We supply science and craft kits to a large chain of toy shops, which reviews its range and our terms every year.
It wants a syringe hydraulic excavator arm that children from eight years build and work by hand.

1. Volume: 20,000 kits a year.
2. Four movements (turning, boom, stick and bucket), each worked by its own hand syringe through water. No motor or battery. It turns through at least 45 degrees.
3. The bucket's hinge reaches at least 150 mm from the turning axis. The bucket scoops from the table beside the base and tips into a cup 80 mm high.
4. It carries 20 g in the bucket at any reach, and stays put when the hand lets go.
5. A firm push of 20 N on any control, with the arm blocked or at the end of its travel, breaks nothing and pushes nothing apart.
6. It stands on a table tilted by 10 degrees with 20 g at full reach.
7. Arm aside, it fits a desk space 250 mm square, with handles drawn out and hoses included.
8. It weighs under 250 g filled.
9. It uses the 5 ml slip-tip syringe that we hold on contract (nozzle to ISO 80369-7): barrel 14 mm outside and 12.45 mm inside, stroke about 45 mm.
10. It joins our construction range, which has 2 mm steel axles and holes at 5 mm pitch, so that its pieces can build other models.
11. A child assembles it with small hand tools, without glue, and never has to push harder than 40 N.
12. At most 15 kinds of piece are tooled for it, so that the tools still serve if the chain changes its range.
13. No rigid piece is longer than 110 mm. The maker is a plastics moulder with small presses, whose staff pack kits but don't assemble them.

# The design

**Twenty newtons at the plunger**

A bore of 12.45 mm has 122 mm², so a push of 20 N makes 1.6 bar. I allow 3 N of friction for each of the two seals in a circuit, which leaves 14 N at the working plunger. The return is by suction: the air gives at most 12 N, or 9 N after one seal. I size the movements on 9 N and the strength on 14 N.

The load is small. The bucket, its lever and 20 g of cargo weigh 26 g. With the estimated weight of stick and boom, the extended arm puts about 0.08 N m on the boom hinge.

**Reaching the table and the cup**

A bar of 19 holes at 5 mm pitch is 95 mm long, inside the 110 mm limit, with 90 mm between its end holes. Pinned hole to hole, a 90 mm boom and a 50 mm stick give 140 mm when straight, and 143 mm from a turning axis that lies 30 mm aside. That misses 150 mm. So pairs of thin plates at both ends lengthen the boom to 120 mm and also form the hinge forks. The stick never straightens beyond 22 degrees, and the bucket pin then reaches 167 mm from the boom hinge, or 170 mm from the turning axis.

The same bar stands up as the mast and puts the boom hinge 114.5 mm above the table. The boom swings from 31 degrees below level to 31 above. Lowered, its tip is 53 mm up, and stick and bucket easily reach the table. Raised, its tip is at 177 mm. With the stick out and the lip straight below its pin, the lip is at 134 mm, well above the cup; with the stick fully drawn in it is at 84 mm.

Separate mast, boom and stick mouldings would need two more tools, which uses up the allowance of 15.

**One stroke, four levers**

Each ram pushes on a pin at a whole number of pitches. These are the least levers in each range, with 9 N:

- Slew: crank pin 50 mm from the axis; 54 degrees; 36 mm gives 0.32 N m. The discs rub with about 0.03 N m.
- Boom: barrel pinned 45 mm below the hinge, plunger 55 mm along the boom; 62 degrees; 25 mm gives 0.22 N m against 0.08.
- Stick: barrel 90 mm from the stick hinge, plunger on a 40 mm tail; 67 degrees; 26 mm gives 0.23 N m against about 0.02.
- Bucket: 15 mm lever; 117 degrees; 6.8 mm gives 0.06 N m against 0.007.

A valve in each circuit could hold the arm, but seal friction should do it without one. The loaded boom asks about 3 N of its ram, against 6 N of drag.

Slew, boom and stick hold less than one stroke of water. The working piston bottoms at one end and the control's at the other, so neither plunger reaches the bead at its barrel's mouth. The bucket's lever stops against the stick at one end, and the sleeve on its drive pin at the other.

**A deck in three plates**

One base plate of 150 by 180 mm would break the length limit. Three plates of 75 by 90 by 2 mm form an L instead. In ABS each weighs 10 g. In steel of the same thickness the three would weigh 225 g, nearly the whole allowance.

The controls lie side by side and point inwards from the left edge. Their flanges bear against it and take the push, so the cable ties only have to hold the barrels down and resist the pull. Seventeen feet 10 mm high also serve as the nuts of the deck screws.

**Holding a top-heavy turret**

The crank lies flat across the arm on two acetal discs, one at the pivot and a skid under the crank pin. The loaded arm would tip off a plain post: 0.08 N m over the pivot disc's 15 mm radius lifts with about 5 N, and a blocked boom, with 0.62 N m, lifts with 41 N. A second disc under the deck takes this pull, on an M2 screw into a lock nut. The screw is backed off half a turn, which leaves 0.2 mm of end play.

**Pins that a thumb can fit**

Plain press fits in moulded holes would vary too much for a child. The holes guide a 2 mm shaft at 2.05 mm, and three short ribs at 1.94 mm grip it; I expect 20 to 25 N to flatten them. Polyethylene sleeves space the parts and keep the shafts in, each holding with about 30 N.

The slew post is the hardest-worked shaft. It takes 14 N at 17.6 mm above the deck, and 246 N mm on a 2 mm round makes 314 MPa. Soft mild steel would begin to yield, so the shafts are hard-drawn spring wire.

A stalled slew puts up to 0.72 N m into a bar. At a hole the bar has about 36 mm³ of section modulus, which gives 20 MPa, where ABS yields at 42. The hole's rim may see twice as much.

**Tools for 20,000 kits**

Twelve shapes are injection moulded: nine in ABS, the two discs in acetal for sliding, and the sleeve in LDPE for stretch. They ask for draft, even walls, and slides where holes cross the draw. The lozenge-shaped joining and hinge plates are stamped from 0.76 mm steel DC01 and plated, since the forks must be thin but stiff sideways.

**Water, hoses and bought parts**

Four silicone tubes, 3 mm inside and 6 mm outside, push on the nozzles. They are cut to 235 mm for slew, 90 for boom, 245 for stick and 360 for bucket. At 1.6 bar, water on a nozzle 4.5 mm across pushes a tube off with under 3 N.

The syringes are the contract type. The maker drills a cross hole in the four working plungers, in a jig. Shafts, screws, nuts, ties, one spacer and the silicone liners in the collars are also bought. There is no wiring.

**Building and mending**

The deck goes together first, with its feet and controls. The turret is built apart, set on its disc and screwed from below. Boom, stick and bucket follow, each pinned to the last, then the four rams. Last, each circuit is filled with water, bled and closed. A ram comes off when its outer sleeves are pulled, and a leaking tube pulls off by hand.

**Check against the brief**

1. Volume: the moulds and the stamping die suit 20,000 a year; not costed.
2. Four movements, 45 degrees of turning: met, 54.
3. Reach: met, 170 mm. Table and cup: met; with the stick out the lip is at 134 mm, or about 120 if play lets the mast lean by 5 degrees.
4. 20 g carried: the torque is enough at any reach, but loose goods miss the target. The bucket holds roughly 10 cm³, and at full reach it curls only until its floor rises by about 25 degrees, so beads or grain spill before they weigh 20 g. Before release the bucket must be redrawn to hold about 25 cm³ at full reach (20 g of grain at 0.8 g/cm³) without meeting the stick or the boom, which its lip now clears by only some 4 mm with stick and bucket drawn in. That loads its open corners more, moves the lip and adds weight at the arm's end, so the corners, the lip's height and the slope in 6 have to be worked out again. The drawing still has the bucket of roughly 10 cm³. Holding still rests on seal friction, to be tested.
5. 20 N push: not met yet. Shafts have margin in bending, but bars have none to count on at the rims of their holes. A stalled boom rocks the mast with 0.62 N m, which over half the crank's 7.5 mm width pulls on each of the mast's two foot screws with 83 N. It also twists the crank, with about 12 MPa of shear in the full section but up to four times as much, 47 MPa, at the rim of a hole, which is above yield. A stalled slew twists the mast with 0.72 N m, which by the same sum makes 55 MPa. Before release both need a larger section or a stronger plastic, and the crank more width under the mast. And a bucket stalled on one corner of its lip sees an estimated 38 MPa at an open corner, close to yield, so the new bucket must be thicker there. The collars' grip on the barrels also needs a test. The stops work only if the child fills each circuit to its measure. Slew's leaves just 0.75 mm before the bead, under half a tick of the scale, so it must get less water; its 54 degrees allow that.
6. Slope of 10 degrees: to be tested; I estimate 13 with the present bucket, and less with the heavier one that 4 asks for, or with a leaning mast. If the sum with both falls below 10, the deck needs an outrigger.
7. Desk space: met, about 225 mm each way.
8. Mass: met on an estimate of 205 g.
9. Contract syringe: met, 14 mm outside and 12.45 inside. The stroke, drawn as 45.7 mm, has to be measured.
10. Construction range: met by plates, bars, brackets and crank. Open only where this model needs it, the crank would take the 2 mm axle at just two of its 18 pitches, so 14 more have gripping holes right through, like the bars'. The last two are narrower, for the mast's foot screws.
11. Assembly by a child: no glue, and only a screwdriver, a 1.5 mm hex key, a 4 mm spanner and cutters for the ties; the 40 N limit is to be tested.
12. Tooled pieces: met, 13.
13. Length: met, 95 mm.

Two weak points remain. The boom's short tube bends to a radius of about 9 mm and would kink at about 6, so it must not be cut longer or bought with a wider bore. The mast stands on a crank only 7.5 mm wide, and play may let it lean by some 5 degrees, which the crank's change in 5 must also cure.

design.py (build123d, millimetres) builds the pieces and their assembly, and ends with product, the parts list, where each made piece names the folder of its shop programs. Its other words: bodies: what moves as one, the first standing still; joins: how the copies of a body hold; joints: a tree, each at 0 in the pose drawn; stops: copies that meet at the end of a range; loops: pins that close a linkage; couples: gears, screws, belts and cables; cables: drawn only; order: each copy with the way it comes from, and how far; show: about six seconds of the product at work; carries: the load of its use; yearly: how many are made in a year; spec: the ratings, loads, sizes and flows of such a product; drives: what moves each axis; tools: tool points with their payload. Part 1 of 2:

FILE: design.py
"""Syringe hydraulic excavator kit: four control syringes on a perforated deck work slew, boom, stick and bucket through water-filled tubes."""

from collections import namedtuple
from math import acos, asin, degrees, pi, radians, sqrt, tan

from build123d import *


# The construction system
PITCH = 5
SHAFT_D = 2
SHAFT_SHORT, SHAFT_MID, SHAFT_LONG = 24, 30, 36
SHAFT_CHAMFER = 0.2
STEEL_DENSITY = 0.00785  # grams a cubic millimetre
GRIP_HOLE = 2.05  # guides a shaft, which short ribs in it grip
CRUSH_BORE, CRUSH_R, CRUSH_L, CRUSH_RIBS = 1.94, 0.3, 1.5, 3  # a thumb flattens the ribs with 20 to 25 N
PILOT_HOLE = 1.6  # a tapping screw cuts its thread in it
FREE_HOLE = 2.2  # in mouldings: a shaft turns in it, and a screw passes
PLAY = 0.1  # at each face of a turning piece
LEAD_IN = 0.3
DRAFT = 0.6  # degrees

# Base plate and foot
PLATE_W, PLATE_L, PLATE_T, PLATE_R = 75, 90, 2, 1.5
SLOT_W, SLOT_L, SLOT_R = 4.5, 10, 0.5
SLOT_SIDE, SLOT_END = 7.5, 20  # from the plate's edges to a slot's middle
SLOT_WEB = 1.2
FOOT_H, FOOT_D, FOOT_TOP_D, FOOT_NECK_D, FOOT_SOLE_D = 10, 6, 4.6, 4.8, 4
FOOT_BELLY_Z, FOOT_NECK_Z = 2.5, 5.5
DECK_Z = FOOT_H + PLATE_T
SOCKET_D, SOCKET_H, SOCKET_FLOOR = 4.8, 5.5, 1  # under the front left plate, for the slew syringe's post
BRACE_T, BRACE_REACH, BRACE_TIP_H = 1.25, 8, 1  # four ribs round the socket, between the rows of holes

# Bar, and the crank of the same outline
BAR_HOLES = 19
BAR_L, BAR_W, BAR_D, BAR_R = BAR_HOLES * PITCH, 6, 7.5, 1.2
BAR_SPAN = (BAR_HOLES - 1) * PITCH
BAR_GROOVE_W, BAR_GROOVE_DEEP, BAR_GROOVE_R = 3, 0.4, 0.35
NUT_POCKET_AF, NUT_POCKET_DEEP = 4.1, 2.4  # for the pivot's ISO 10511 M2 nut, under a sleeve

# Lozenge plate
LOZENGE_SPAN, LOZENGE_W, LOZENGE_T = 6 * PITCH, 10, 0.76
LOZENGE_TIP_W, LOZENGE_TIP_R, LOZENGE_SHOULDER_R = 4.2, 2, 5
LOZENGE_L, LOZENGE_WAIST_L = LOZENGE_SPAN + PITCH, 22
LOZENGE_HOLE = 2.1
LOZENGE_HOLES = [(k * PITCH, 0) for k in (-3, -1, 0, 1, 3)] + [(i * 2 * PITCH, j * PITCH / 2) for i in (-1, 1) for j in (-1, 1)]

# Angle bracket
BRACKET_W, BRACKET_T, BRACKET_H, BRACKET_FOOT_L, BRACKET_ROOT_R = 10, 2, 30.5, 13, 0.5
BRACKET_ROWS = [(k + 1.5) * PITCH for k in range(5)]  # heights of the middle holes; a pair lies half a pitch under each
BRACKET_FOOT_HOLE = 2 * PITCH - BAR_D / 2
BRACKET_FOOT_HOLES = [(0, BRACKET_FOOT_HOLE), *[(side * PITCH / 2, BRACKET_FOOT_HOLE + PITCH / 2) for side in (-1, 1)]]

# Bucket lever: the bracket's outline, with a boss at each of its two pins
LEVER_T, LEVER_FOOT_L, LEVER_BOSS_D = 3, 14, 4.6  # the bosses lie on the far side
LEVER_SCREW = 7.5  # from the upright's back
KEY_D, KEY_L, KEY_W, KEY_H, KEY_PLAY = 4.4, 8, 1.4, 0.8, 0.05  # the bucket's key, in a recess of the sole

# Sleeve, spacer and discs
SLEEVE_D, SLEEVE_L, SLEEVE_FLUTES, SLEEVE_FLUTE_R, SLEEVE_FLUTE_DEEP = 5, 5.5, 12, 0.4, 0.15
SLEEVE_BORE = 1.92  # holds a shaft with about 30 N
SPACER_D, SPACER_L = 4, 3  # between the stick and the bucket collar's sleeve
PIVOT_DISC_D, SKID_DISC_D, DISC_H, DISC_EDGE_R = 30, 24, 4, 0.6
DISC_WALL, DISC_HUB_D = 1.5, 5  # hollow underneath

# Collar, and the length of silicone tube in it
COLLAR_D, COLLAR_L, COLLAR_WALL, COLLAR_LEAD_IN = 19, 15, 1.25, 0.4
COLLAR_REACH = 16  # from the barrel's axis to the pin
COLLAR_ROOT, COLLAR_THROAT = 12, 10.5  # where the ring's flanks run into the lug, outside and inside
LUG_T, LUG_END, LUG_CUT, LUG_R = 2, 5, 3, 2
LINER_BORE, LINER_L, LINER_T = 13.7, 16, 1.5  # 13 x 16, drawn part stretched; barrel and collar squeeze its wall to 1.25

# Syringe, 5 ml; the nozzle is a 6% Luer slip taper (ISO 80369-7)
BARREL_D, BARREL_BORE, BARREL_L, BARREL_FLOOR, BARREL_CONE = 14, 12.45, 56, 0.8, 2
NOZZLE_TIP_D, NOZZLE_L, NOZZLE_TAPER, NOZZLE_BORE = 4, 9, 0.06, 2
FLANGE_L, FLANGE_D, FLANGE_TAB_W, FLANGE_T = 26, 16, 11, 1.5
BEAD_D, BEAD_L = 11.8, 1.5  # keeps the plunger in
TICKS, TICK_PITCH, TICK_W, TICK_DEEP = 26, 1.64, 0.3, 0.15  # 0.2 ml each
TICK_FIRST = BARREL_FLOOR + TICK_W
TICK_SHORT, TICK_LONG, TICK_START = 45, 70, 20  # degrees round the barrel
SEAL_L, SEAL_LIPS, SEAL_LIP_L, SEAL_WAIST_D = 7, 3, 1, 11.4
BUTTON_D, BUTTON_NECK_D, BUTTON_NECK_L, BUTTON_L = 8, 5.5, 2.5, 4.5  # the seal snaps over it
PLUNGER_L, PLUNGER_DISC_D, PLUNGER_DISC_T, PAD_D, PAD_T = 66, 12.2, 1, 15, 1.3
RIB_T, RIB_SPAN, RIB_NECK, RIB_NOTCH = 1, 11.5, 7.5, 5
NOTCH_AT, NOTCH_L, TAPER_FROM, TAPER_TO = 9.5, 6, 48, 56
EYE_AT = 60  # the cross hole, from the back of the seal
EYE_HALF = 3  # half the plunger's width at the cross hole
SEAL_HOME = BARREL_FLOOR + SEAL_L  # back of the seal from the barrel's shoulder, pushed home
SEAL_OUT = BARREL_L - BEAD_L - PLUNGER_DISC_T  # and drawn out to the bead
LUG_OFFSET = EYE_HALF - LUG_T / 2  # lug and plunger bear on equal spacers

# Bucket: a back, with roof, floor and two cheeks that flare from it
BUCKET_T, BUCKET_R, BUCKET_NOTCH_R = 1.5, 2, 0.5
BACK_W, BACK_H = 34, 20
BACK_LEAN = 10  # degrees, from square to the lever's sole
ROOF_W, ROOF_DEEP, ROOF_FLARE, FLOOR_DEEP, FLOOR_FLARE = 29, 16, BACK_LEAN + DRAFT, 19.5, 30
CHEEK_DEEP, CHEEK_FLARE, HEM_DEEP, HEM_FLARE = 13.5, 2, 17, 14
CHEEK_ROOT_H, CHEEK_RISE, CHEEK_DROP, HEM_CUT = 15, 5, 26, 4.5  # rise and drop of its edges in degrees
SEAT_W, SEAT_L, SEAT_H, SEAT_T, SEAT_R, SEAT_ROOT_R, SEAT_PILOT_DEEP = BRACKET_W, 12, 3, 1.2, 1.5, 0.4, 4.3  # the pad on the roof, which the lever is screwed to; hollow
BUCKET_HEEL = 7.5  # the corner of roof and back lies so far ahead of the bucket pin

# Screws of 2 mm, nuts, cable tie and tube
SCREW_D, SCREW_L, SCREW_TIP_L, SCREW_TIP_D = 2, 7, 0.3, 1.4  # blunt, and buried in a foot or the crank
HEAD_D, HEAD_H, HEAD_R, CROSS_L, CROSS_W, CROSS_DEEP = 3.8, 1.6, 0.8, 2.2, 0.5, 1.1
BUCKET_SCREW_L, SUNK_H = 5, (HEAD_D - SCREW_D) / 2  # countersunk in the lever's foot
BOLT_L, BOLT_HEAD_D = 14, 4  # ISO 7045 M2, through the mast and both brackets
PIVOT_L, PIVOT_THREAD_L, PIVOT_HEAD_H, PIVOT_KEY_AF, PIVOT_KEY_DEEP = 25, 16, 2, 1.5, 1  # DIN 912 M2; its plain shank runs in the deck
NUT_AF, NUT_H, LOCK_NUT_H, LOCK_RING_D = 4, 1.6, 2.2, 3.8
TIE_W, TIE_T, TIE_HEAD_L, TIE_HEAD_W, TIE_HEAD_H = 1.8, 0.8, 4, 3.6, 2.8
TUBE_D, WATER_D = 6, 1.8

# Layout of the deck, from its front left corner
PLATES = [(PLATE_W, 0), (0, PLATE_L)]  # beside and behind the post plate
JOINERS = [(PLATE_W, 5, 0), (PLATE_W, 85, 0), (20, PLATE_L, 90), (50, PLATE_L, 90)]  # middle and direction
FEET = [(2.5, 2.5), (147.5, 2.5), (147.5, 87.5), (2.5, 87.5), (72.5, 92.5), (35, 85), (110, 45)]
FEET += [(2.5, 177.5), (52.5, 177.5)]  # under the rear control
SLEW_AXIS, SLEW_POST = (117.5, 77.5), (47.5, 7.5)
CONTROL_FIRST_Y, CONTROL_STEP = 50, 40
SEAM_LIFT = 1.5  # of the control that lies on the screw heads
CONTROL_DRAWN = {"slew": 1, "boom": 0.5, "bucket": 20, "stick": 14.5}  # front to back: how far each plunger is drawn
CONTROL_TIES = {"slew": (7.5, 27.5, 47.5), "boom": (12.5, 27.5, 42.5), "bucket": (7.5, 32.5), "stick": (12.5, 32.5)}

# Links, in hole pitches
MAST_OUT, CRANK_R, CRANK_END = 6 * PITCH, 10 * PITCH, 15 * PITCH  # along the crank from the slew axis
CRANK_SCREWS = [MAST_OUT + side * (BAR_D / 2 + BRACKET_FOOT_HOLE) for side in (-1, 1)]
CRANK_Z = DECK_Z + DISC_H + BAR_W / 2
MAST_FOOT_Z = CRANK_Z + BAR_W / 2
HINGE_Z = MAST_FOOT_Z + PITCH / 2 + BAR_SPAN
MAST_COLLAR = 9 * PITCH  # under the boom hinge
BOOM_ROOT, BOOM_COLLAR, BOOM_EYE, BOOM_L = 2 * PITCH, 6 * PITCH, 11 * PITCH, 24 * PITCH  # from the boom hinge
STICK_TAIL, STICK_COLLAR, STICK_L = 8 * PITCH, 6 * PITCH, 10 * PITCH  # from the stick hinge
LEVER_R = 3 * PITCH
LEVER_FOOT = BRACKET_ROWS[-1] - LEVER_R  # from the bucket pin to the lever's sole

# Across the arm, from the middle of the bars
FACE = BAR_D / 2
FORK = FACE + LOZENGE_T  # the hinge plates lie flat on the boom; at the hinges they have PLAY to spring apart in
LEVER_Y = FACE + PLAY + LEVER_T
EYE_GAP = EYE_HALF + PLAY  # from a syringe's axis to the sleeve or boss beside its plunger
BOOM_RAM_Y = FACE + 2 * SLEEVE_L + EYE_GAP
STICK_RAM_Y = -BOOM_RAM_Y
BUCKET_RAM_Y = FACE + SPACER_L + SLEEVE_L + EYE_GAP
SLEW_RAM_Z = DECK_Z + 3 * SLEEVE_L + EYE_GAP
LEVER_BOSS_L = BUCKET_RAM_Y - EYE_GAP - LEVER_Y
POST_SEAT_Z = SLEW_RAM_Z - EYE_GAP - SLEEVE_L  # top of the crank's boss
COLLAR_TICK = {"slew": 3, "boom": 7, "stick": 4, "bucket": 6}  # the collar's front edge is set on this tick of the barrel's scale
COLLAR_AT = {name: TICK_FIRST + k * TICK_PITCH + COLLAR_L / 2 for name, k in COLLAR_TICK.items()}  # from the barrel's shoulder
BARREL_ROLL = {"slew": 90, "boom": 125, "stick": 0, "bucket": 30}

SLEW, BOOM, STICK, CURL = 31, 30, 68, 1
BUCKET_RANGE = [-69.5, 48]

BASE = (Align.CENTER, Align.CENTER, Align.MIN)
ACROSS = Rot(-90, 0, 0)  # turns Z along a link's pins
OVER = Rot(180, 0, 0)


def lead_in(d, deep=LEAD_IN):
    """The chamfer at the mouth of a hole, which runs from XY up."""
    with BuildPart() as mouth:
        Cone(d / 2 + deep, d / 2 - deep, 2 * deep, align=BASE)
    return mouth.part


def shaft_bore(d, length, ribs_at=None, blind=False):
    """A bore from its mouth on XY up, with lead-ins; ribs_at is the middle of the crush ribs, if it grips."""
    with BuildPart() as bore:
        Cylinder(d / 2, length, align=BASE)
        if ribs_at:
            with Locations((0, 0, ribs_at)), PolarLocations(CRUSH_BORE / 2 + CRUSH_R, CRUSH_RIBS, start_angle=180 / CRUSH_RIBS):
                Cylinder(CRUSH_R, CRUSH_L, mode=Mode.SUBTRACT)
        add(lead_in(d))
        if not blind:
            add(Pos(0, 0, length) * OVER * lead_in(d))
    return bore.part


def blind_socket(deep):
    """A gripping bore from XY down, whose floor stops the shaft."""
    return OVER * shaft_bore(GRIP_HOLE, deep, deep - CRUSH_L / 2, blind=True)


def deck_plate(*closed):
    """The perforated plate, without the holes at the places in closed."""
    slots = [(x, y) for x in (SLOT_SIDE, PLATE_W - SLOT_SIDE) for y in (SLOT_END, PLATE_L - SLOT_END)]
    clear = FREE_HOLE / 2 + SLOT_WEB

    def grid(first):
        columns, rows = (int((size - 2 * first) / PITCH) + 1 for size in (PLATE_W, PLATE_L))
        spots = [(first + i * PITCH, first + j * PITCH) for i in range(columns) for j in range(rows)]
        return [(x, y) for x, y in spots if (x, y) not in closed and all(abs(x - u) > SLOT_W / 2 + clear or abs(y - v) > SLOT_L / 2 + clear for u, v in slots)]

    with BuildPart() as plate:
        with BuildSketch():
            with Locations((PLATE_W / 2, PLATE_L / 2)):
                RectangleRounded(PLATE_W, PLATE_L, PLATE_R)
            with Locations(*slots):
                RectangleRounded(SLOT_W, SLOT_L, SLOT_R, mode=Mode.SUBTRACT)
        extrude(amount=PLATE_T)
        with Locations(*grid(PITCH / 2), *grid(PITCH)):
            Hole(FREE_HOLE / 2, 2 * PLATE_T)
    return plate.part


def make_base_plate():
    return deck_plate()


def braced_boss():
    """The post's boss and its ribs, from XY up."""
    rib_offset = PITCH / sqrt(8)  # midway between two diagonal rows of holes
    with BuildPart() as boss:
        for turn in range(45, 360, 90):
            with BuildSketch(Plane.XY.rotated((0, 0, turn))):
                with Locations((rib_offset, 0)):
                    Rectangle(BRACE_T, 2 * BRACE_REACH)
            extrude(amount=SOCKET_H, taper=DRAFT)
        with BuildSketch(Plane.XZ):
            Polygon((SOCKET_D * 3 / 4, SOCKET_H), (BRACE_REACH + BRACE_T, BRACE_TIP_H), (BRACE_REACH + BRACE_T, SOCKET_H), align=None)
        revolve(axis=Axis.Z, mode=Mode.SUBTRACT)
        with BuildSketch():
            Circle(SOCKET_D / 2)
        extrude(amount=SOCKET_H, taper=DRAFT)
    return boss.part


def make_post_plate():
    with BuildPart() as plate:
        add(deck_plate(SLEW_POST))
        add(Pos(*SLEW_POST) * OVER * braced_boss())
        add(Pos(*SLEW_POST, PLATE_T) * blind_socket(PLATE_T + SOCKET_H - SOCKET_FLOOR), mode=Mode.SUBTRACT)
    return plate.part


def make_foot():
    bore, belly, neck = PILOT_HOLE / 2, (FOOT_D / 2, FOOT_BELLY_Z), (FOOT_NECK_D / 2, FOOT_NECK_Z)
    with BuildPart() as foot:
        with BuildSketch(Plane.XZ):
            with BuildLine():
                Polyline(neck, (FOOT_TOP_D / 2, FOOT_H), (bore + LEAD_IN, FOOT_H), (bore, FOOT_H - LEAD_IN), (bore, 0), (FOOT_SOLE_D / 2, 0))
                TangentArc(belly, (FOOT_SOLE_D / 2, 0), tangent=(0, -1))
                TangentArc(belly, neck, tangent=(0, 1))
            make_face()
        revolve(axis=Axis.Z)
    return foot.part


def groove(middle, *heights):
    """The shallow grooves along X in a bar's wider faces."""
    with BuildPart() as grooves:
        with BuildSketch(Plane.YZ.offset(middle)):
            with Locations(*[(0, z) for z in heights]):
                RectangleRounded(BAR_GROOVE_W, 2 * BAR_GROOVE_DEEP, BAR_GROOVE_R)
        extrude(amount=BAR_L / 2, both=True)
    return grooves.part


def make_bar():
    with BuildPart() as bar:
        with BuildSketch(Plane.XZ):
            with Locations((BAR_SPAN / 2, 0)):
                RectangleRounded(BAR_L, BAR_W, BAR_R)
        extrude(amount=BAR_D / 2, both=True)
        add(groove(BAR_SPAN / 2, BAR_W / 2, -BAR_W / 2), mode=Mode.SUBTRACT)
        with Locations(*[Pos(k * PITCH, -BAR_D / 2) * ACROSS for k in range(BAR_HOLES)]):
            add(shaft_bore(GRIP_HOLE, BAR_D, BAR_D / 2), mode=Mode.SUBTRACT)
    return bar.part


def make_crank():
    """It runs along +X from the slew axis, with its middle on XY."""
    top, middle, post_l = BAR_W / 2, CRANK_END - BAR_L / 2, POST_SEAT_Z - CRANK_Z + BAR_W / 2
    spare = [x for x in range(CRANK_END - BAR_L + PITCH, CRANK_END, PITCH) if x not in (0, CRANK_R, *CRANK_SCREWS)]  # axle holes for other models
    with BuildPart() as crank:
        with BuildSketch():
            with Locations((middle, 0)):
                Rectangle(BAR_L, BAR_D)
        extrude(amount=top, both=True, taper=DRAFT)
        fillet([edge for edge in crank.edges().filter_by(Axis.Y) if abs(edge.center().Z) > top / 2], BAR_R)
        add(groove(middle, top), mode=Mode.SUBTRACT)
        with BuildSketch(Plane.XY.offset(top - BAR_GROOVE_DEEP)):
            with Locations((CRANK_R, 0)):
                Circle(SLEEVE_D / 2)
        extrude(amount=post_l - BAR_W + BAR_GROOVE_DEEP)
        with Locations(*[(x, 0, -top) for x in spare]):
            add(shaft_bore(GRIP_HOLE, BAR_W, top), mode=Mode.SUBTRACT)
        with BuildSketch(Plane.XY.offset(top)):
            RegularPolygon(NUT_POCKET_AF / 2, 6, major_radius=False)
        extrude(amount=-NUT_POCKET_DEEP, mode=Mode.SUBTRACT)
        add(Pos(0, 0, -top) * shaft_bore(GRIP_HOLE, BAR_W), mode=Mode.SUBTRACT)
        with Locations(*[(x, 0, -top) for x in CRANK_SCREWS]):
            add(shaft_bore(PILOT_HOLE, BAR_W - BAR_GROOVE_DEEP), mode=Mode.SUBTRACT)
        add(Pos(CRANK_R, 0, -top) * shaft_bore(GRIP_HOLE, post_l, top), mode=Mode.SUBTRACT)
    return crank.part


def lozenge_outline():
    """Corners of the outline, each with its radius."""
    half = [(LOZENGE_WAIST_L / 2, -LOZENGE_W / 2, LOZENGE_SHOULDER_R), (LOZENGE_L / 2, -LOZENGE_TIP_W / 2, LOZENGE_TIP_R)]
    half += [(x, -y, r) for x, y, r in reversed(half)]
    return half + [(-x, -y, r) for x, y, r in half]


def make_lozenge_plate():
    with BuildPart() as lozenge:
        with BuildSketch() as blank:
            Polygon(*[corner[:2] for corner in lozenge_outline()], align=None)
            fillet([v for v in blank.vertices() if abs(v.X) > LOZENGE_SPAN / 2], LOZENGE_TIP_R)
            fillet([v for v in blank.vertices() if abs(v.X) < LOZENGE_SPAN / 2], LOZENGE_SHOULDER_R)
            with Locations(*LOZENGE_HOLES):
                Circle(LOZENGE_HOLE / 2, mode=Mode.SUBTRACT)
        extrude(amount=LOZENGE_T)
    return lozenge.part


def angle_piece(wall, foot_l, screw_y, rows):
    """An upright with middle holes at the heights in rows. Its back lies on XZ and the sole on XY; the foot points along +Y."""
    r, slope = BRACKET_W / 2, tan(radians(DRAFT))
    with BuildPart() as angle:
        with BuildSketch(Plane.YZ):
            with BuildLine():
                Polyline((0, 0), (foot_l, 0), (foot_l, BRACKET_T - (foot_l - screw_y) * slope),
                         (wall, BRACKET_T + (screw_y - wall) * slope), (wall, BRACKET_H), (0, BRACKET_H), close=True)
            section = make_face()
            fillet(section.vertices().sort_by_distance((wall, BRACKET_T, 0))[0], BRACKET_ROOT_R)
        extrude(amount=r, both=True)
        with BuildSketch(Plane.XZ):  # the upright's round top and its holes
            with Locations((0, BRACKET_H - r)):
                Rectangle(BRACKET_W, r, align=(Align.CENTER, Align.MIN))
                Circle(r, mode=Mode.SUBTRACT)
            with Locations(*[(0, z) for z in rows], *[(x, z - PITCH / 2) for z in BRACKET_ROWS for x in (-PITCH / 2, PITCH / 2)]):
                Circle(FREE_HOLE / 2)
        extrude(amount=-wall, mode=Mode.SUBTRACT)
        with BuildSketch():  # the foot's drafted sides and round end
            Rectangle(BRACKET_W, foot_l, align=(Align.CENTER, Align.MIN))
            toe_y = foot_l - r
            toe_x = r - toe_y * slope
            with BuildLine():
                Polyline((-toe_x, toe_y), (-r, 0), (r, 0), (toe_x, toe_y))
                ThreePointArc((toe_x, toe_y), (0, toe_y + toe_x - PLAY), (-toe_x, toe_y))
            make_face(mode=Mode.SUBTRACT)
        extrude(amount=BRACKET_H, mode=Mode.SUBTRACT)
    return angle.part


def make_angle_bracket():
    with BuildPart() as bracket:
        add(angle_piece(BRACKET_T, BRACKET_FOOT_L, BRACKET_FOOT_HOLE, BRACKET_ROWS))
        with Locations(*BRACKET_FOOT_HOLES):
            Cylinder(FREE_HOLE / 2, 2 * BRACKET_T, align=BASE, mode=Mode.SUBTRACT)
    return bracket.part


def key_outline(play=0):
    """A round boss with a tongue along X, which locates and clocks the bucket."""
    with BuildSketch() as key:
        Circle(KEY_D / 2 + play)
        SlotOverall(KEY_L + 2 * play, KEY_W + 2 * play)
    return key.sketch


def make_bucket_lever():
    """The boss at the hinge turns on its shaft; the boss at the top grips the plunger's pin."""
    hinge, eye, bearing = LEVER_FOOT, LEVER_FOOT + LEVER_R, LEVER_BOSS_L + LEVER_T
    with BuildPart() as lever:
        add(angle_piece(LEVER_T, LEVER_FOOT_L, LEVER_SCREW, [z for z in BRACKET_ROWS if z not in (hinge, eye)]))
        with BuildSketch(Plane.XZ):
            with Locations((0, hinge), (0, eye)):
                Circle(LEVER_BOSS_D / 2)
        extrude(amount=LEVER_BOSS_L, taper=DRAFT)
        add(Pos(0, -LEVER_BOSS_L, hinge) * ACROSS * shaft_bore(FREE_HOLE, bearing), mode=Mode.SUBTRACT)
        add(Pos(0, -LEVER_BOSS_L, eye) * ACROSS * shaft_bore(GRIP_HOLE, bearing, LEVER_BOSS_L), mode=Mode.SUBTRACT)
        extrude(Pos(0, LEVER_SCREW) * Rot(0, 0, 90) * key_outline(KEY_PLAY), KEY_H, mode=Mode.SUBTRACT)
        with Locations((0, LEVER_SCREW, BRACKET_T + PLAY)):
            CounterSinkHole(FREE_HOLE / 2, HEAD_D / 2 + PLAY, BRACKET_T, 90)
    return lever.part


def make_sleeve():
    with BuildPart() as sleeve:
        Cylinder(SLEEVE_D / 2, SLEEVE_L, align=BASE)
        chamfer(sleeve.edges().filter_by(GeomType.CIRCLE), LEAD_IN)
        add(shaft_bore(SLEEVE_BORE, SLEEVE_L), mode=Mode.SUBTRACT)
        with PolarLocations(SLEEVE_D / 2 + SLEEVE_FLUTE_R - SLEEVE_FLUTE_DEEP, SLEEVE_FLUTES, start_angle=180 / SLEEVE_FLUTES):
            Cylinder(SLEEVE_FLUTE_R, SLEEVE_L, align=BASE, mode=Mode.SUBTRACT)
    return sleeve.part


def make_spacer():
    with BuildPart() as spacer:
        Cylinder(SPACER_D / 2, SPACER_L, align=BASE)
        Hole(FREE_HOLE / 2)
    return spacer.part


def disc(d, bore):
    """A flat top on a rim and a hub, which slide on the deck."""
    r, hub, under = d / 2, DISC_HUB_D / 2, DISC_H - DISC_WALL
    lean = DISC_H * tan(radians(2 * DRAFT))
    with BuildPart() as wheel:
        with BuildSketch(Plane.XZ) as section:
            Polygon((0, 0), (hub - lean, 0), (hub, under), (r - DISC_WALL - lean, under), (r - DISC_WALL, 0), (r, 0), (r - lean, DISC_H), (0, DISC_H), align=None)
            fillet([v for v in section.vertices() if v.Y > under / 2 and v.X > 0], DISC_EDGE_R)
        revolve(axis=Axis.Z)
        add(bore, mode=Mode.SUBTRACT)
    return wheel.part


def make_pivot_disc():
    return disc(PIVOT_DISC_D, shaft_bore(GRIP_HOLE, DISC_H, DISC_H / 2))


def make_skid_disc():
    return disc(SKID_DISC_D, Pos(0, 0, DISC_H) * blind_socket(DISC_H - SOCKET_FLOOR))


def teardrop(r, upper, lower, *beyond):
    """A circle about the origin whose tangents run to the points upper and lower, closed through the points beyond."""
    touch = [p.normalized().rotate(Axis.Z, side * (90 - degrees(asin(r / p.length)))) * r for p, side in ((Vector(upper), 1), (Vector(lower), -1))]
    with BuildSketch() as outline:
        with BuildLine():
            Polyline(touch[0], upper, *beyond, lower, touch[1])
            ThreePointArc(touch[1], (-r, 0), touch[0])
        make_face()
    return outline.sketch


def make_collar():
    """The barrel's axis is Z. The lug points along +X and lies toward -Y, on the side of the bar."""
    half, tip, outer, inner = COLLAR_L / 2, COLLAR_REACH + LUG_END, LUG_T / 2 - LUG_OFFSET, -LUG_T / 2 - LUG_OFFSET
    with BuildPart() as collar:
        extrude(teardrop(COLLAR_D / 2, (COLLAR_ROOT, outer), (COLLAR_ROOT, inner), (tip, outer), (tip, inner)), half)
        extrude(teardrop(COLLAR_D / 2 - COLLAR_WALL, *[(COLLAR_THROAT, side * LUG_T / 4 - LUG_OFFSET) for side in (1, -1)]), half, mode=Mode.SUBTRACT)
        draft(collar.faces().filter_by(Plane.XY, reverse=True), Plane.XY, DRAFT)
        chamfer(collar.edges().group_by(Axis.Z)[-1].sort_by(Axis.X)[-1], LUG_CUT)
        fillet([edge for edge in collar.edges().filter_by(Axis.Y) if edge.center().X > COLLAR_REACH and edge.center().Z > half / 2], LUG_R)
        add(Pos(0, 0, half) * OVER * lead_in(COLLAR_D - 2 * COLLAR_WALL + 2 * flared(half, DRAFT), COLLAR_LEAD_IN), mode=Mode.SUBTRACT)
        mirror(about=Plane.XY)
        with Locations((COLLAR_REACH, 0, 0)):
            Cylinder(FREE_HOLE / 2, COLLAR_D, rotation=(90, 0, 0), mode=Mode.SUBTRACT)
    return collar.part


def make_collar_liner():
    with BuildPart() as liner:
        Cylinder(LINER_BORE / 2 + LINER_T, LINER_L)
        Hole(LINER_BORE / 2)
    return liner.part


def flared(deep, angle):
    return deep * tan(radians(angle))


def scoop_line():
    """The outside of floor, back and roof, as (y, z)."""
    return [(-BACK_H / 2 - flared(FLOOR_DEEP, FLOOR_FLARE), FLOOR_DEEP), (-BACK_H / 2, 0), (BACK_H / 2, 0), (BACK_H / 2 + flared(ROOF_DEEP, ROOF_FLARE), ROOF_DEEP)]


def cheek_line():
    """The outside of the cheeks and the back, as (x, z)."""
    crease = BACK_W / 2 + flared(CHEEK_DEEP, CHEEK_FLARE)
    half = [(BACK_W / 2, 0), (crease, CHEEK_DEEP), (crease + flared(HEM_DEEP - CHEEK_DEEP, HEM_FLARE), HEM_DEEP)]
    return [(-x, z) for x, z in reversed(half)] + half


def cheek_outline():
    """A cheek seen from the side, as (y, z)."""
    high, rim = CHEEK_ROOT_H / 2 + flared(CHEEK_DEEP, CHEEK_RISE), HEM_DEEP + BUCKET_T
    return [(-CHEEK_ROOT_H / 2 - flared(rim, CHEEK_DROP), rim), (-CHEEK_ROOT_H / 2, 0), (CHEEK_ROOT_H / 2, 0), (high, CHEEK_DEEP), (high - HEM_CUT, rim)]


def roof_outline():
    """Roof and floor seen from above, as (x, z)."""
    wide = ROOF_W / 2 + flared(FLOOR_DEEP, 2 * DRAFT)
    return [(-wide, FLOOR_DEEP), (-ROOF_W / 2, 0), (ROOF_W / 2, 0), (wide, FLOOR_DEEP)]


def channel(plane, line, across, outline):
    """A wall inside a bent line on plane, trimmed to an outline on the plane across."""
    with BuildPart() as wall:
        with BuildSketch(plane):
            with BuildLine():
                FilletPolyline(*line, radius=BUCKET_R)
                offset(amount=BUCKET_T, side=Side.LEFT)
            make_face()
        extrude(amount=BACK_W, both=True)
        with BuildSketch(across):
            Polygon(*outline, align=None)
        extrude(amount=BACK_W, both=True, mode=Mode.INTERSECT)
    return wall.part


def notch_roots():
    """Where the open corners end on the back, as (x, y)."""
    return [(i * ROOF_W / 2, j * CHEEK_ROOT_H / 2) for i in (-1, 1) for j in (-1, 1)]


SCOOP = Rot(BACK_LEAN, 0, 0) * Pos(0, -BACK_H / 2)  # the frame of the outlines above, whose XY is the back
SEAT = Pos(0, 0, BUCKET_HEEL) * ACROSS  # on the roof, under the middle of the lever


def bucket_seat():
    """A rim and two crossed ribs round the screw's boss, from XY up."""
    with BuildPart() as seat:
        with BuildSketch():
            RectangleRounded(SEAT_L, SEAT_W, SEAT_R)
            RectangleRounded(SEAT_L - 2 * SEAT_T, SEAT_W - 2 * SEAT_T, SEAT_R / 3, mode=Mode.SUBTRACT)
            Rectangle(SEAT_L - SEAT_T, KEY_W)
            Rectangle(KEY_W, SEAT_W - SEAT_T)
        extrude(amount=SEAT_H)
        extrude(key_outline(), SEAT_H + KEY_H)
    return seat.part


def make_bucket():
    """The corner of roof and back lies on X, with the seat toward +Y and the mouth toward +Z."""
    with BuildPart() as bucket:
        add(SCOOP * channel(Plane.YZ, scoop_line(), Plane.XZ, roof_outline()))  # the trim bevels the lip
        add(SCOOP * channel(Plane.XZ, cheek_line(), Plane.YZ, cheek_outline()))
        fillet([bucket.edges().sort_by_distance((SCOOP * Pos(x, y, BUCKET_T / 2)).position)[0] for x, y in notch_roots()], BUCKET_NOTCH_R)
        add(SEAT * bucket_seat())
        roof = bucket.faces().sort_by_distance((SEAT_L, 0, BUCKET_HEEL))[0]
        fillet(roof.inner_wires()[0].edges(), SEAT_ROOT_R)
        add(SEAT * Pos(0, 0, SEAT_H + KEY_H) * OVER * shaft_bore(PILOT_HOLE, SEAT_PILOT_DEEP, blind=True), mode=Mode.SUBTRACT)
    return bucket.part


def make_barrel():
    """The shoulder lies on XY, the flange toward +Z with its tabs along X."""
    r, bore, tip, lumen = BARREL_D / 2, BARREL_BORE / 2, NOZZLE_TIP_D / 2, NOZZLE_BORE / 2
    end, bead = -BARREL_CONE - NOZZLE_L, BARREL_L - BEAD_L
    with BuildPart() as barrel:
        with BuildSketch(Plane.XZ):
            Polygon((lumen, end), (tip, end), (tip + NOZZLE_L * NOZZLE_TAPER / 2, -BARREL_CONE), (r, 0), (r, BARREL_L), (bore, BARREL_L),
                    (BEAD_D / 2, bead + BEAD_L / 2), (BEAD_D / 2, bead), (bore, bead), (bore, BARREL_FLOOR), (lumen, BARREL_FLOOR - BARREL_CONE), align=None)
        revolve(axis=Axis.Z)
        with BuildSketch(Plane.XY.offset(BARREL_L - FLANGE_T)):
            Circle(FLANGE_D / 2)
            SlotOverall(FLANGE_L, FLANGE_TAB_W)
            Circle(r, mode=Mode.SUBTRACT)
        extrude(amount=FLANGE_T)
        for arc, ticks in ((TICK_SHORT, [k for k in range(TICKS) if k % 5]), (TICK_LONG, range(0, TICKS, 5))):
            with BuildSketch(Plane.XZ.rotated((0, 0, TICK_START))):
                with Locations(*[(r, TICK_FIRST + k * TICK_PITCH) for k in ticks]):
                    Rectangle(2 * TICK_DEEP, TICK_W)
            revolve(axis=Axis.Z, revolution_arc=arc, mode=Mode.SUBTRACT)
    return barrel.part


def make_piston_seal():
    """Its back lies on XY; three lips and a cone toward -Z."""
    lip, waist, step = BARREL_BORE / 2, SEAL_WAIST_D / 2, (BARREL_BORE - SEAL_WAIST_D) / 2
    pitch = (SEAL_L - SEAL_LIP_L) / (SEAL_LIPS - 1)
    grooves = [(r, k * pitch + z - SEAL_L) for k in range(SEAL_LIPS - 1) for r, z in ((lip, SEAL_LIP_L), (waist, SEAL_LIP_L + step), (waist, pitch - step), (lip, pitch))]
    with BuildPart() as seal:
        with BuildSketch(Plane.XZ):
            Polygon((0, -SEAL_L - BARREL_CONE), (NOZZLE_BORE / 2, -SEAL_L - BARREL_CONE), (lip, -SEAL_L), *grooves, (lip, 0), (BUTTON_NECK_D / 2, 0),
                    (BUTTON_NECK_D / 2, -BUTTON_NECK_L), (BUTTON_D / 2, -BUTTON_NECK_L), (BUTTON_D / 2, -BUTTON_L), (0, -BUTTON_L), align=None)
        revolve(axis=Axis.Z)
    return seal.part


def plunger(eye):
    """The seal's back lies on XY, the thumb pad toward +Z; the ribs stand at 45 degrees, and the eye runs along Y."""
    span, neck, pad = RIB_SPAN / 2, RIB_NECK / 2, PLUNGER_L - PAD_T
    flank = [(span, PLUNGER_DISC_T), (span, NOTCH_AT - NOTCH_L / 2), (RIB_NOTCH / 2, NOTCH_AT), (span, NOTCH_AT + NOTCH_L / 2), (span, TAPER_FROM), (neck, TAPER_TO), (neck, pad)]
    with BuildPart() as rod:
        with BuildSketch(Plane.XZ):
            Polygon((0, -BUTTON_L), (BUTTON_D / 2, -BUTTON_L), (BUTTON_D / 2, -BUTTON_NECK_L), (BUTTON_NECK_D / 2, -BUTTON_NECK_L), (BUTTON_NECK_D / 2, 0),
                    (PLUNGER_DISC_D / 2, 0), (PLUNGER_DISC_D / 2, PLUNGER_DISC_T), (0, PLUNGER_DISC_T), align=None)
        revolve(axis=Axis.Z)
        for turn in (45, -45):
            with BuildSketch(Plane.XZ.rotated((0, 0, turn))):
                Polygon(*flank, *[(-x, z) for x, z in reversed(flank)], align=None)
            extrude(amount=RIB_T / 2, both=True)
        with Locations((0, 0, pad)):
            Cylinder(PAD_D / 2, PAD_T, align=BASE)
        fillet(rod.faces().sort_by(Axis.Z)[-1].edges(), PAD_T / 3)
        if eye:
            with Locations((0, 0, EYE_AT)):
                Cylinder(FREE_HOLE / 2, RIB_SPAN, rotation=(90, 0, 0), mode=Mode.SUBTRACT)
    return rod.part


def make_ram_plunger():
    return plunger(eye=True)


def make_control_plunger():
    return plunger(eye=False)


def cable_tie(rise):
    """Drawn shut over a barrel along X, whose axis lies rise above the deck, and down through two holes."""
    r, drop = BARREL_D / 2, rise + PLATE_T
    with BuildPart() as tie:
        with BuildSketch(Plane.YZ) as loop:
            Circle(r + TIE_T)
            Rectangle(2 * (r + TIE_T), drop + TIE_T, align=(Align.CENTER, Align.MAX))
            fillet(loop.vertices().group_by(Axis.Y)[0], TIE_T)
            Circle(r, mode=Mode.SUBTRACT)
            Rectangle(2 * r, drop, align=(Align.CENTER, Align.MAX), mode=Mode.SUBTRACT)
        extrude(amount=TIE_W / 2, both=True)
        with BuildSketch(Plane.XY.offset(r)):
            RectangleRounded(TIE_HEAD_W, TIE_HEAD_L, TIE_T)
        extrude(amount=TIE_HEAD_H)
        with Locations((0, 0, r + TIE_HEAD_H)):  # the tail, cut short
            Box(TIE_W, TIE_T, TIE_T, align=BASE)
    return tie.part


def make_cable_tie():
    return cable_tie(BARREL_D / 2)


def make_seam_cable_tie():
    return cable_tie(BARREL_D / 2 + SEAM_LIFT)


def shank(length):
    """A screw's half section from the axis round its tip, as (r, z)."""
    return [(0, -length), (SCREW_TIP_D / 2, -length), (SCREW_D / 2, SCREW_TIP_L - length)]


def cross_recess(top):
    with BuildPart() as recess:
        for turn in (0, 90):
            with BuildSketch(Plane.XZ.rotated((0, 0, turn))):
                Polygon((-CROSS_W / 2, top - CROSS_DEEP), (CROSS_W / 2, top - CROSS_DEEP), (CROSS_L / 2, top), (-CROSS_L / 2, top), align=None)
            extrude(amount=CROSS_W / 2, both=True)
    return recess.part


def pan_screw(length, head_d):
    with BuildPart() as screw:
        with BuildSketch(Plane.XZ) as section:
            Polygon(*shank(length), (SCREW_D / 2, 0), (head_d / 2, 0), (head_d / 2, HEAD_H), (0, HEAD_H), align=None)
            fillet(section.vertices().group_by(Axis.Y)[-1].sort_by(Axis.X)[-1], HEAD_R)
        revolve(axis=Axis.Z)
        add(cross_recess(HEAD_H), mode=Mode.SUBTRACT)
    return screw.part


def make_screw():
    return pan_screw(SCREW_L, HEAD_D)


def make_mast_bolt():
    return pan_screw(BOLT_L, BOLT_HEAD_D)


def make_bucket_screw():
    with BuildPart() as screw:
        with BuildSketch(Plane.XZ):
            Polygon(*shank(BUCKET_SCREW_L), (SCREW_D / 2, -SUNK_H), (HEAD_D / 2, 0), (0, 0), align=None)
        revolve(axis=Axis.Z)
        add(cross_recess(0), mode=Mode.SUBTRACT)
    return screw.part


def make_pivot_screw():
    with BuildPart() as screw:
        with BuildSketch(Plane.XZ):
            Polygon(*shank(PIVOT_L), (SCREW_D / 2, 0), (HEAD_D / 2, 0), (HEAD_D / 2, PIVOT_HEAD_H), (0, PIVOT_HEAD_H), align=None)
        revolve(axis=Axis.Z)
        with BuildSketch(Plane.XY.offset(PIVOT_HEAD_H)):
            RegularPolygon(PIVOT_KEY_AF / 2, 6, major_radius=False)
        extrude(amount=-PIVOT_KEY_DEEP, mode=Mode.SUBTRACT)
    return screw.part


def hex_nut(height):
    """What stands above the hexagon is a nylon insert's ring."""
    with BuildPart() as nut:
        with BuildSketch():
            RegularPolygon(NUT_AF / 2, 6, major_radius=False)
        extrude(amount=NUT_H)
        Cylinder(LOCK_RING_D / 2, height, align=BASE)
        Hole(SCREW_D / 2)
    return nut.part


def make_nut():
    return hex_nut(NUT_H)


def make_lock_nut():
    return hex_nut(LOCK_NUT_H)


def make_shaft(length):
    with BuildPart() as shaft:
        Cylinder(SHAFT_D / 2, length, align=BASE)
        chamfer(shaft.edges().filter_by(GeomType.CIRCLE), SHAFT_CHAMFER)
    return shaft.part


# Frames of the links: X along the boom and the stick, Y along the arm's pins
TURRET = Location((*SLEW_AXIS, 0), (0, 0, SLEW))
MAST = TURRET * Pos(0, -MAST_OUT, 0)
BOOM_AT = MAST * Pos(0, 0, HINGE_Z) * Rot(0, -BOOM, 0)
STICK_AT = BOOM_AT * Pos(BOOM_L, 0, 0) * Rot(0, STICK, 0)
LEVER_AT = STICK_AT * Pos(STICK_L, 0, 0) * Rot(0, CURL, 0)
AXES = ("slew", "boom", "stick", "bucket")


def spot(frame, x=0, y=0, z=0):
    return (frame * Pos(x, y, z)).position


def way(frame, x=0, y=0, z=0):
    return (spot(frame, x, y, z) - frame.position).normalized()


UP, PINWISE = Vector(0, 0, 1), way(TURRET, y=1)
Ram = namedtuple("Ram", "pivot eye out along collar barrel plunger drawn")


def ram(name, pivot, eye, out, side):
    """A working syringe between its collar's pin and its plunger's pin. out points away from the link; side is the side of the pin on which the barrel lies."""
    reach = eye - pivot
    along = reach.normalized().rotate(Axis((0, 0, 0), out), -side * degrees(asin(COLLAR_REACH / reach.length)))
    to_pin = -side * out.cross(along)
    middle = pivot - to_pin * COLLAR_REACH
    shoulder, seal = middle - along * COLLAR_AT[name], eye - along * EYE_AT
    return Ram(pivot, eye, out, along, Plane(middle, to_pin, to_pin.cross(out)).location, Plane(shoulder, to_pin, along).location * Rot(0, 0, BARREL_ROLL[name]),
               Plane(seal, to_pin, along).location, (seal - shoulder).length - SEAL_HOME)


RAMS = {"slew": ram("slew", Vector(*SLEW_POST, SLEW_RAM_Z), spot(TURRET, 0, -CRANK_R, SLEW_RAM_Z), UP, 1),
        "boom": ram("boom", spot(MAST, 0, BOOM_RAM_Y, HINGE_Z - MAST_COLLAR), spot(BOOM_AT, BOOM_EYE, BOOM_RAM_Y), PINWISE, 1),
        "stick": ram("stick", spot(BOOM_AT, BOOM_COLLAR, STICK_RAM_Y), spot(STICK_AT, -STICK_TAIL, STICK_RAM_Y), -PINWISE, 1),
        "bucket": ram("bucket", spot(STICK_AT, -STICK_COLLAR, BUCKET_RAM_Y), spot(LEVER_AT, 0, BUCKET_RAM_Y, LEVER_R), PINWISE, -1)}

# The controls lie with their flanges against the deck's left edge; the second lies on the screw heads of a seam
CONTROLS = {name: Plane((BARREL_L - FLANGE_T, CONTROL_FIRST_Y + k * CONTROL_STEP, DECK_Z + BARREL_D / 2 + SEAM_LIFT * (name == "boom")), (0, 0, -1), (-1, 0, 0)).location
            for k, name in enumerate(CONTROL_DRAWN)}
TIES = [(name, Pos(x, CONTROLS[name].position.Y, CONTROLS[name].position.Z)) for name, places in CONTROL_TIES.items() for x in places]

# Shafts: the body, the pieces that grip it, its line, its length and start on that line, the start of each sleeve before and after the link goes on, and of the one that is its head
Pin = namedtuple("Pin", "body grips line length start inner outer head", defaults=[None])
NEAR, FAR = -FACE - SLEEVE_L, FACE
FORK_TIGHT, FORK_FREE = [-FORK - SLEEVE_L, FORK], [-FORK - PLAY - SLEEVE_L, FORK + PLAY]
LUG_OUT = LUG_T / 2 - LUG_OFFSET + PLAY  # from a syringe's axis to the sleeve outside its lug
MAST_BAR, BOOM_BAR, STICK_BAR = "Bar-1", "Bar-2", "Bar-3"


def cross_pin(body, grip, place, length, flush, inner, outer):
    """A shaft across the arm, which ends flush with its outermost sleeve on the "near" or the "far" side."""
    head = min(inner + outer) if flush == "near" else max(inner + outer)
    return Pin(body, [grip], place * ACROSS, length, head if flush == "near" else head + SLEEVE_L - length, inner, outer, head)


PINS = {
    "slew post": Pin("frame", ["Post plate-1"], Pos(*SLEW_POST), SHAFT_MID, FOOT_H - SOCKET_H + SOCKET_FLOOR, [DECK_Z + k * SLEEVE_L for k in range(3)], [SLEW_RAM_Z + LUG_OUT]),
    "crank post": Pin("turret", ["Crank-1", "Skid disc-1"], TURRET * Pos(0, -CRANK_R), SHAFT_MID, DECK_Z + SOCKET_FLOOR, [POST_SEAT_Z], [SLEW_RAM_Z + EYE_GAP]),
    "mast collar": cross_pin("turret", MAST_BAR, MAST * Pos(0, 0, HINGE_Z - MAST_COLLAR), SHAFT_LONG, "near", [NEAR, FAR, FAR + SLEEVE_L], [BOOM_RAM_Y + LUG_OUT]),
    "boom hinge": cross_pin("turret", MAST_BAR, MAST * Pos(0, 0, HINGE_Z), SHAFT_SHORT, "far", [], FORK_FREE),
    "root 1": cross_pin("boom", BOOM_BAR, BOOM_AT * Pos(BOOM_ROOT, 0), SHAFT_SHORT, "far", [], FORK_TIGHT),
    "root 2": cross_pin("boom", BOOM_BAR, BOOM_AT * Pos(BOOM_ROOT + 2 * PITCH, 0), SHAFT_SHORT, "far", [], FORK_TIGHT),
    "tip 1": cross_pin("boom", BOOM_BAR, BOOM_AT * Pos(BOOM_L - LOZENGE_SPAN, 0), SHAFT_MID, "far", [], FORK_TIGHT),
    "tip 2": cross_pin("boom", BOOM_BAR, BOOM_AT * Pos(BOOM_ROOT + BAR_SPAN, 0), SHAFT_MID, "far", [], FORK_TIGHT),
    "boom collar": cross_pin("boom", BOOM_BAR, BOOM_AT * Pos(BOOM_COLLAR, 0), SHAFT_MID, "far", [FAR, NEAR, NEAR - SLEEVE_L], [STICK_RAM_Y - LUG_OUT - SLEEVE_L]),
    "boom eye": cross_pin("boom", BOOM_BAR, BOOM_AT * Pos(BOOM_EYE, 0), SHAFT_LONG, "near", [NEAR, FAR, FAR + SLEEVE_L], [BOOM_RAM_Y + EYE_GAP]),
    "stick hinge": cross_pin("stick", STICK_BAR, STICK_AT, SHAFT_MID, "far", [], FORK_FREE),
    "stick eye": cross_pin("stick", STICK_BAR, STICK_AT * Pos(-STICK_TAIL, 0), SHAFT_LONG, "far", [FAR, NEAR, NEAR - SLEEVE_L], [STICK_RAM_Y - EYE_GAP - SLEEVE_L]),
    "stick collar": cross_pin("stick", STICK_BAR, STICK_AT * Pos(-STICK_COLLAR, 0), SHAFT_MID, "near", [NEAR, FAR + SPACER_L], [BUCKET_RAM_Y + LUG_OUT]),
    "bucket hinge": cross_pin("stick", STICK_BAR, LEVER_AT, SHAFT_LONG, "far", [NEAR], [LEVER_Y + LEVER_BOSS_L + PLAY]),
    "lever eye": cross_pin("bucket", "Bucket lever-1", LEVER_AT * Pos(0, 0, LEVER_R), SHAFT_MID, "far", [LEVER_Y - LEVER_T - SLEEVE_L], [BUCKET_RAM_Y + EYE_GAP]),
}
THRUST_Z = FOOT_H - 2 * PLAY  # of the disc under the deck: the pivot screw is run home and backed off half a turn

JOINER_PLACES = [Location((x, y, DECK_Z), (0, 0, turn)) for x, y, turn in JOINERS]
JOINER_SCREWS = [place * Pos(side * PITCH, 0, LOZENGE_T) for place in JOINER_PLACES for side in (-1, 1)]
FOOT_PLACES = [Pos(x, y) for x, y in FEET] + [Pos(screw.position.X, screw.position.Y) for screw in JOINER_SCREWS]  # each screw has a foot as its nut
HINGE_PLACES = [BOOM_AT * Pos(x, y) * ACROSS for x in (PITCH, BOOM_L - LOZENGE_SPAN / 2) for y in (-FORK, FORK - LOZENGE_T)]
BRACKET_PLACES = [MAST * Rot(0, 0, turn) * Pos(0, FACE, MAST_FOOT_Z) for turn in (180, 0)]
SCREWS = {"deck": [Pos(x, y, DECK_Z) for x, y in FEET] + JOINER_SCREWS, "crank": [place * Pos(0, BRACKET_FOOT_HOLE, BRACKET_T) for place in BRACKET_PLACES]}
BOLT_HEIGHTS = (BRACKET_ROWS[1], BRACKET_ROWS[-1])
BOLT_PLACES, NUT_PLACES = ([place * Pos(0, BRACKET_T, z) * ACROSS for z in BOLT_HEIGHTS] for place in BRACKET_PLACES)  # the nuts lie on the far side
CRANK_PLACE = TURRET * Rot(0, 0, -90)
SLEEVE_PLACES = [pin.line * Pos(0, 0, z) for pin in PINS.values() for z in pin.inner + pin.outer] + [TURRET * Pos(0, 0, MAST_FOOT_Z)]  # the last caps the pivot's nut
BUCKET_Y = LEVER_Y - LEVER_SCREW
ROOF_Z = -LEVER_FOOT - SEAT_H
BUCKET_PLACE = LEVER_AT * Plane((BUCKET_HEEL, BUCKET_Y, ROOF_Z), (0, -1, 0), (-1, 0, 0)).location


def shafts(length):
    return [pin.line * Pos(0, 0, pin.start) for pin in PINS.values() if pin.length == length]

if __name__ == "__main__":
    base_plate, foot, bar, lozenge, bracket = make_base_plate(), make_foot(), make_bar(), make_lozenge_plate(), make_angle_bracket()
    pivot_disc, sleeve, collar, liner = make_pivot_disc(), make_sleeve(), make_collar(), make_collar_liner()
    screw, bolt, nut, tie, seam_tie = make_screw(), make_mast_bolt(), make_nut(), make_cable_tie(), make_seam_cable_tie()
    barrel, seal, ram_plunger, control_plunger = make_barrel(), make_piston_seal(), make_ram_plunger(), make_control_plunger()
    short_shaft, mid_shaft, long_shaft = make_shaft(SHAFT_SHORT), make_shaft(SHAFT_MID), make_shaft(SHAFT_LONG)
    control_seals = [CONTROLS[name] * Pos(0, 0, SEAL_HOME + CONTROL_DRAWN[name]) for name in AXES]
    assembly = Compound(children=[
        Pos(0, 0, FOOT_H) * make_post_plate(),  # Post plate-1
        *[Pos(x, y, FOOT_H) * base_plate for x, y in PLATES],  # Base plate
        *[place * foot for place in FOOT_PLACES],  # Foot
        *[place * lozenge for place in JOINER_PLACES + HINGE_PLACES],  # Lozenge plate
        TURRET * Pos(0, 0, DECK_Z) * pivot_disc,  # Pivot disc-1
        TURRET * Pos(0, 0, THRUST_Z) * OVER * pivot_disc,  # Pivot disc-2
        TURRET * Pos(0, 0, THRUST_Z - DISC_H) * OVER * make_pivot_screw(),  # Pivot screw-1
        CRANK_PLACE * Pos(0, 0, MAST_FOOT_Z - NUT_POCKET_DEEP) * make_lock_nut(),  # Lock nut-1
        TURRET * Pos(0, -CRANK_R, DECK_Z) * make_skid_disc(),  # Skid disc-1
        CRANK_PLACE * Pos(0, 0, CRANK_Z) * make_crank(),  # Crank-1
        MAST * Pos(0, 0, HINGE_Z) * Rot(0, 90, 0) * bar,  # Bar-1
        BOOM_AT * Pos(BOOM_ROOT, 0) * bar,  # Bar-2
        STICK_AT * Pos(-STICK_TAIL, 0) * bar,  # Bar-3
        *[place * bracket for place in BRACKET_PLACES],  # Angle bracket
        *[place * bolt for place in BOLT_PLACES],  # Mast bolt
        *[place * nut for place in NUT_PLACES],  # Nut
        PINS["stick collar"].line * Pos(0, 0, FAR) * make_spacer(),  # Spacer-1
        LEVER_AT * Pos(0, LEVER_Y, -LEVER_FOOT) * Rot(0, 0, 180) * make_bucket_lever(),  # Bucket lever-1
        LEVER_AT * Pos(0, BUCKET_Y, BRACKET_T - LEVER_FOOT) * make_bucket_screw(),  # Bucket screw-1
        BUCKET_PLACE * make_bucket(),  # Bucket-1
        *[RAMS[name].collar * collar for name in AXES],  # Collar
        *[RAMS[name].collar * liner for name in AXES],  # Collar liner
        *[RAMS[name].barrel * barrel for name in AXES],  # Ram barrel
        *[RAMS[name].plunger * ram_plunger for name in AXES],  # Ram plunger
        *[RAMS[name].plunger * seal for name in AXES],  # Ram seal
        *[CONTROLS[name] * barrel for name in AXES],  # Control barrel
        *[place * control_plunger for place in control_seals],  # Control plunger
        *[place * seal for place in control_seals],  # Control seal
        *[place * tie for name, place in TIES if name != "boom"],  # Cable tie
        *[place * seam_tie for name, place in TIES if name == "boom"],  # Seam cable tie
        *[place * short_shaft for place in shafts(SHAFT_SHORT)],  # Short shaft
        *[place * mid_shaft for place in shafts(SHAFT_MID)],  # Shaft
        *[place * long_shaft for place in shafts(SHAFT_LONG)],  # Long shaft
        *[place * sleeve for place in SLEEVE_PLACES],  # Sleeve
        *[place * screw for places in SCREWS.values() for place in places],  # Screw
    ])


def numbered(name, first, count):
    return [f"{name}-{first + k}" for k in range(count)]


SHAFT_NAMES = {SHAFT_SHORT: "Short shaft", SHAFT_MID: "Shaft", SHAFT_LONG: "Long shaft"}
shaft_of, inner_of, outer_of = {}, {}, {}
for key, pin in PINS.items():
    shaft_of[key] = f"{SHAFT_NAMES[pin.length]}-{1 + sum(PINS[other].length == pin.length for other in shaft_of)}"
    first = 1 + sum(len(PINS[other].inner + PINS[other].outer) for other in inner_of)
    inner_of[key], outer_of[key] = numbered("Sleeve", first, len(pin.inner)), numbered("Sleeve", first + len(pin.inner), len(pin.outer))
screws_of = {}
for key, places in SCREWS.items():
    screws_of[key] = numbered("Screw", 1 + sum(map(len, screws_of.values())), len(places))
ties = list(zip(numbered("Cable tie", 1, len(TIES)), [name for name, _ in TIES if name != "boom"])) + [(copy, "boom") for copy in numbered("Seam cable tie", 1, len(CONTROL_TIES["boom"]))]
joining_plates, hinge_plates = numbered("Lozenge plate", 1, len(JOINERS)), numbered("Lozenge plate", 1 + len(JOINERS), len(HINGE_PLACES))
mast_bolts, mast_nuts, pivot_cap = numbered("Mast bolt", 1, len(BOLT_PLACES)), numbered("Nut", 1, len(NUT_PLACES)), f"Sleeve-{len(SLEEVE_PLACES)}"
NUMBER = {name: k + 1 for k, name in enumerate(AXES)}
CARRIER = {"slew": "frame", "boom": "turret", "stick": "boom", "bucket": "stick"}
MOVED = {"slew": "turret", "boom": "boom", "stick": "stick", "bucket": "bucket"}
HINGES = {"slew": (spot(TURRET, z=DECK_Z), UP), "boom": (BOOM_AT.position, -PINWISE), "stick": (STICK_AT.position, PINWISE), "bucket": (spot(LEVER_AT, y=LEVER_Y), PINWISE)}

bodies = {"frame": [],
          "turret": ["Crank-1", MAST_BAR, "Pivot disc-1", "Pivot disc-2", "Skid disc-1", "Pivot screw-1", "Lock nut-1", pivot_cap,
                     "Angle bracket-1", "Angle bracket-2", *screws_of["crank"], *mast_bolts, *mast_nuts],
          "boom": [BOOM_BAR, *hinge_plates],  # each plate sits on two shafts, and their sleeves hold it flat on the bar
          "stick": [STICK_BAR, "Spacer-1"], "bucket": ["Bucket lever-1", "Bucket screw-1", "Bucket-1"]}
for key, pin in PINS.items():
    bodies[pin.body] += [shaft_of[key], *inner_of[key], *outer_of[key]]
for name, k in NUMBER.items():
    bodies[f"{name} barrel"] = [f"Ram barrel-{k}", f"Collar liner-{k}", f"Collar-{k}"]
    bodies[f"{name} plunger"] = [f"Ram plunger-{k}", f"Ram seal-{k}"]
    bodies[f"{name} control"] = [f"Control plunger-{k}", f"Control seal-{k}"]

joins = [[shaft_of[key], other, "press"] for key, pin in PINS.items() for other in pin.grips + inner_of[key] + outer_of[key]]
joins += [["Pivot screw-1", other, "press"] for other in ("Pivot disc-1", "Pivot disc-2", pivot_cap)]
joins += [[f"Collar liner-{k}", f"{other}-{k}", "press"] for k in NUMBER.values() for other in ("Ram barrel", "Collar")]
joins += [[copy, f"Control barrel-{NUMBER[name]}", "tie"] for copy, name in ties]


def put(copies, side, travel=15):
    return {"put": copies if isinstance(copies, list) else [copies], "from": side, "travel": travel}


def push_on(key, outer=False):
    """Sleeves go on one by one, the innermost first, each from its own end of the shaft."""
    pin = PINS[key]
    middle = {"lever eye": LEVER_Y}.get(key, 0)
    sleeves = zip(outer_of[key], pin.outer) if outer else zip(inner_of[key], pin.inner)
    return [put(copy, way(pin.line, z=z + SLEEVE_L / 2 - middle), SHAFT_MID) for copy, z in sorted(sleeves, key=lambda s: abs(s[1] - middle)) if z != pin.head]


def push_in(key):
    """A shaft first gets one sleeve, flush with its end, as a head."""
    pin = PINS[key]
    head, side = (inner_of[key] + outer_of[key])[(pin.inner + pin.outer).index(pin.head)], way(pin.line, z=pin.head)
    return [{"group": f"{key} pin", "steps": [{"put": [shaft_of[key]]}, put(head, side)]}, put(f"@{key} pin", side, SHAFT_LONG + PITCH)]


def pin_up(*keys):
    return [step for key in keys for step in push_in(key) + push_on(key)]


def close_up(*keys):
    return [step for key in keys for step in push_on(key, outer=True)]


def fit_ram(name, *pins):
    """The collar slides over its liner on a drop of soapy water, and grips when that has dried."""
    k, r = NUMBER[name], RAMS[name]
    return [{"group": f"{name} ram", "steps": [{"put": [f"Ram barrel-{k}", f"Ram plunger-{k}", f"Ram seal-{k}"]},
                                               put(f"Collar liner-{k}", -r.along, 45), put(f"Collar-{k}", -r.along, 45)]},
            put(f"@{name} ram", r.out, 30), *close_up(*pins)]


SPLICES = ("root 1", "root 2", "tip 1", "tip 2")
order = [{"put": ["Post plate-1"]}, put("Base plate-1", [1, 0, 0]), put("Base plate-2", [0, 1, 0]), put(joining_plates, UP),
         put(numbered("Foot", 1, len(FOOT_PLACES)), -UP), put(screws_of["deck"], UP),
         *[put([f"Control barrel-{k}", f"Control plunger-{k}", f"Control seal-{k}"], UP, 30) for k in NUMBER.values()],
         {"put": [copy for copy, _ in ties], "in_place": "threaded"}, put(shaft_of["slew post"], UP), *push_on("slew post"),
         {"group": "turret", "steps": [
             {"put": ["Crank-1"]}, put(["Angle bracket-1", "Angle bracket-2", "Lock nut-1"], UP), put(screws_of["crank"], UP, 40), put(MAST_BAR, UP, 40),
             put(mast_bolts, -PINWISE, 20), put(mast_nuts, PINWISE),
             {"group": "skid", "steps": [{"put": ["Skid disc-1"]}, put(shaft_of["crank post"], UP)]}, put("@skid", -UP, SHAFT_LONG), *push_on("crank post"),
             *pin_up("mast collar")]},
         put("Pivot disc-1", UP), put("@turret", UP, 20),
         {"group": "pivot", "steps": [{"put": ["Pivot screw-1"]}, put("Pivot disc-2", UP, 30)]}, put("@pivot", -UP, 30), put(pivot_cap, UP),
         {"group": "boom", "steps": [
             {"put": [BOOM_BAR]}, *pin_up("boom collar", "boom eye"), put(hinge_plates[::2], -PINWISE), put(hinge_plates[1::2], PINWISE), *pin_up(*SPLICES), *close_up(*SPLICES)]},
         put("@boom", UP, 20), *pin_up("boom hinge"), *close_up("boom hinge"),
         {"group": "stick", "steps": [{"put": [STICK_BAR]}, *pin_up("stick eye"), *push_in("stick collar"), put("Spacer-1", PINWISE, SHAFT_MID), *push_on("stick collar")]},
         put("@stick", way(BOOM_AT, x=1), 20), *pin_up("stick hinge"), *close_up("stick hinge"),
         {"group": "bucket", "steps": [{"put": ["Bucket-1"]}, put("Bucket lever-1", way(LEVER_AT, z=1)), put("Bucket screw-1", way(LEVER_AT, z=1), 40)]},
         put("@bucket", PINWISE, 40), *pin_up("bucket hinge"),
         *fit_ram("slew", "slew post", "crank post"), *fit_ram("boom", "mast collar", "boom eye"),
         *fit_ram("stick", "boom collar", "stick eye"), *fit_ram("bucket", "stick collar"), *pin_up("lever eye")]

# Each tube's way between its two nozzles: the body that a point moves with, the frame it is given in, the point and the heading there
DECK = Location()
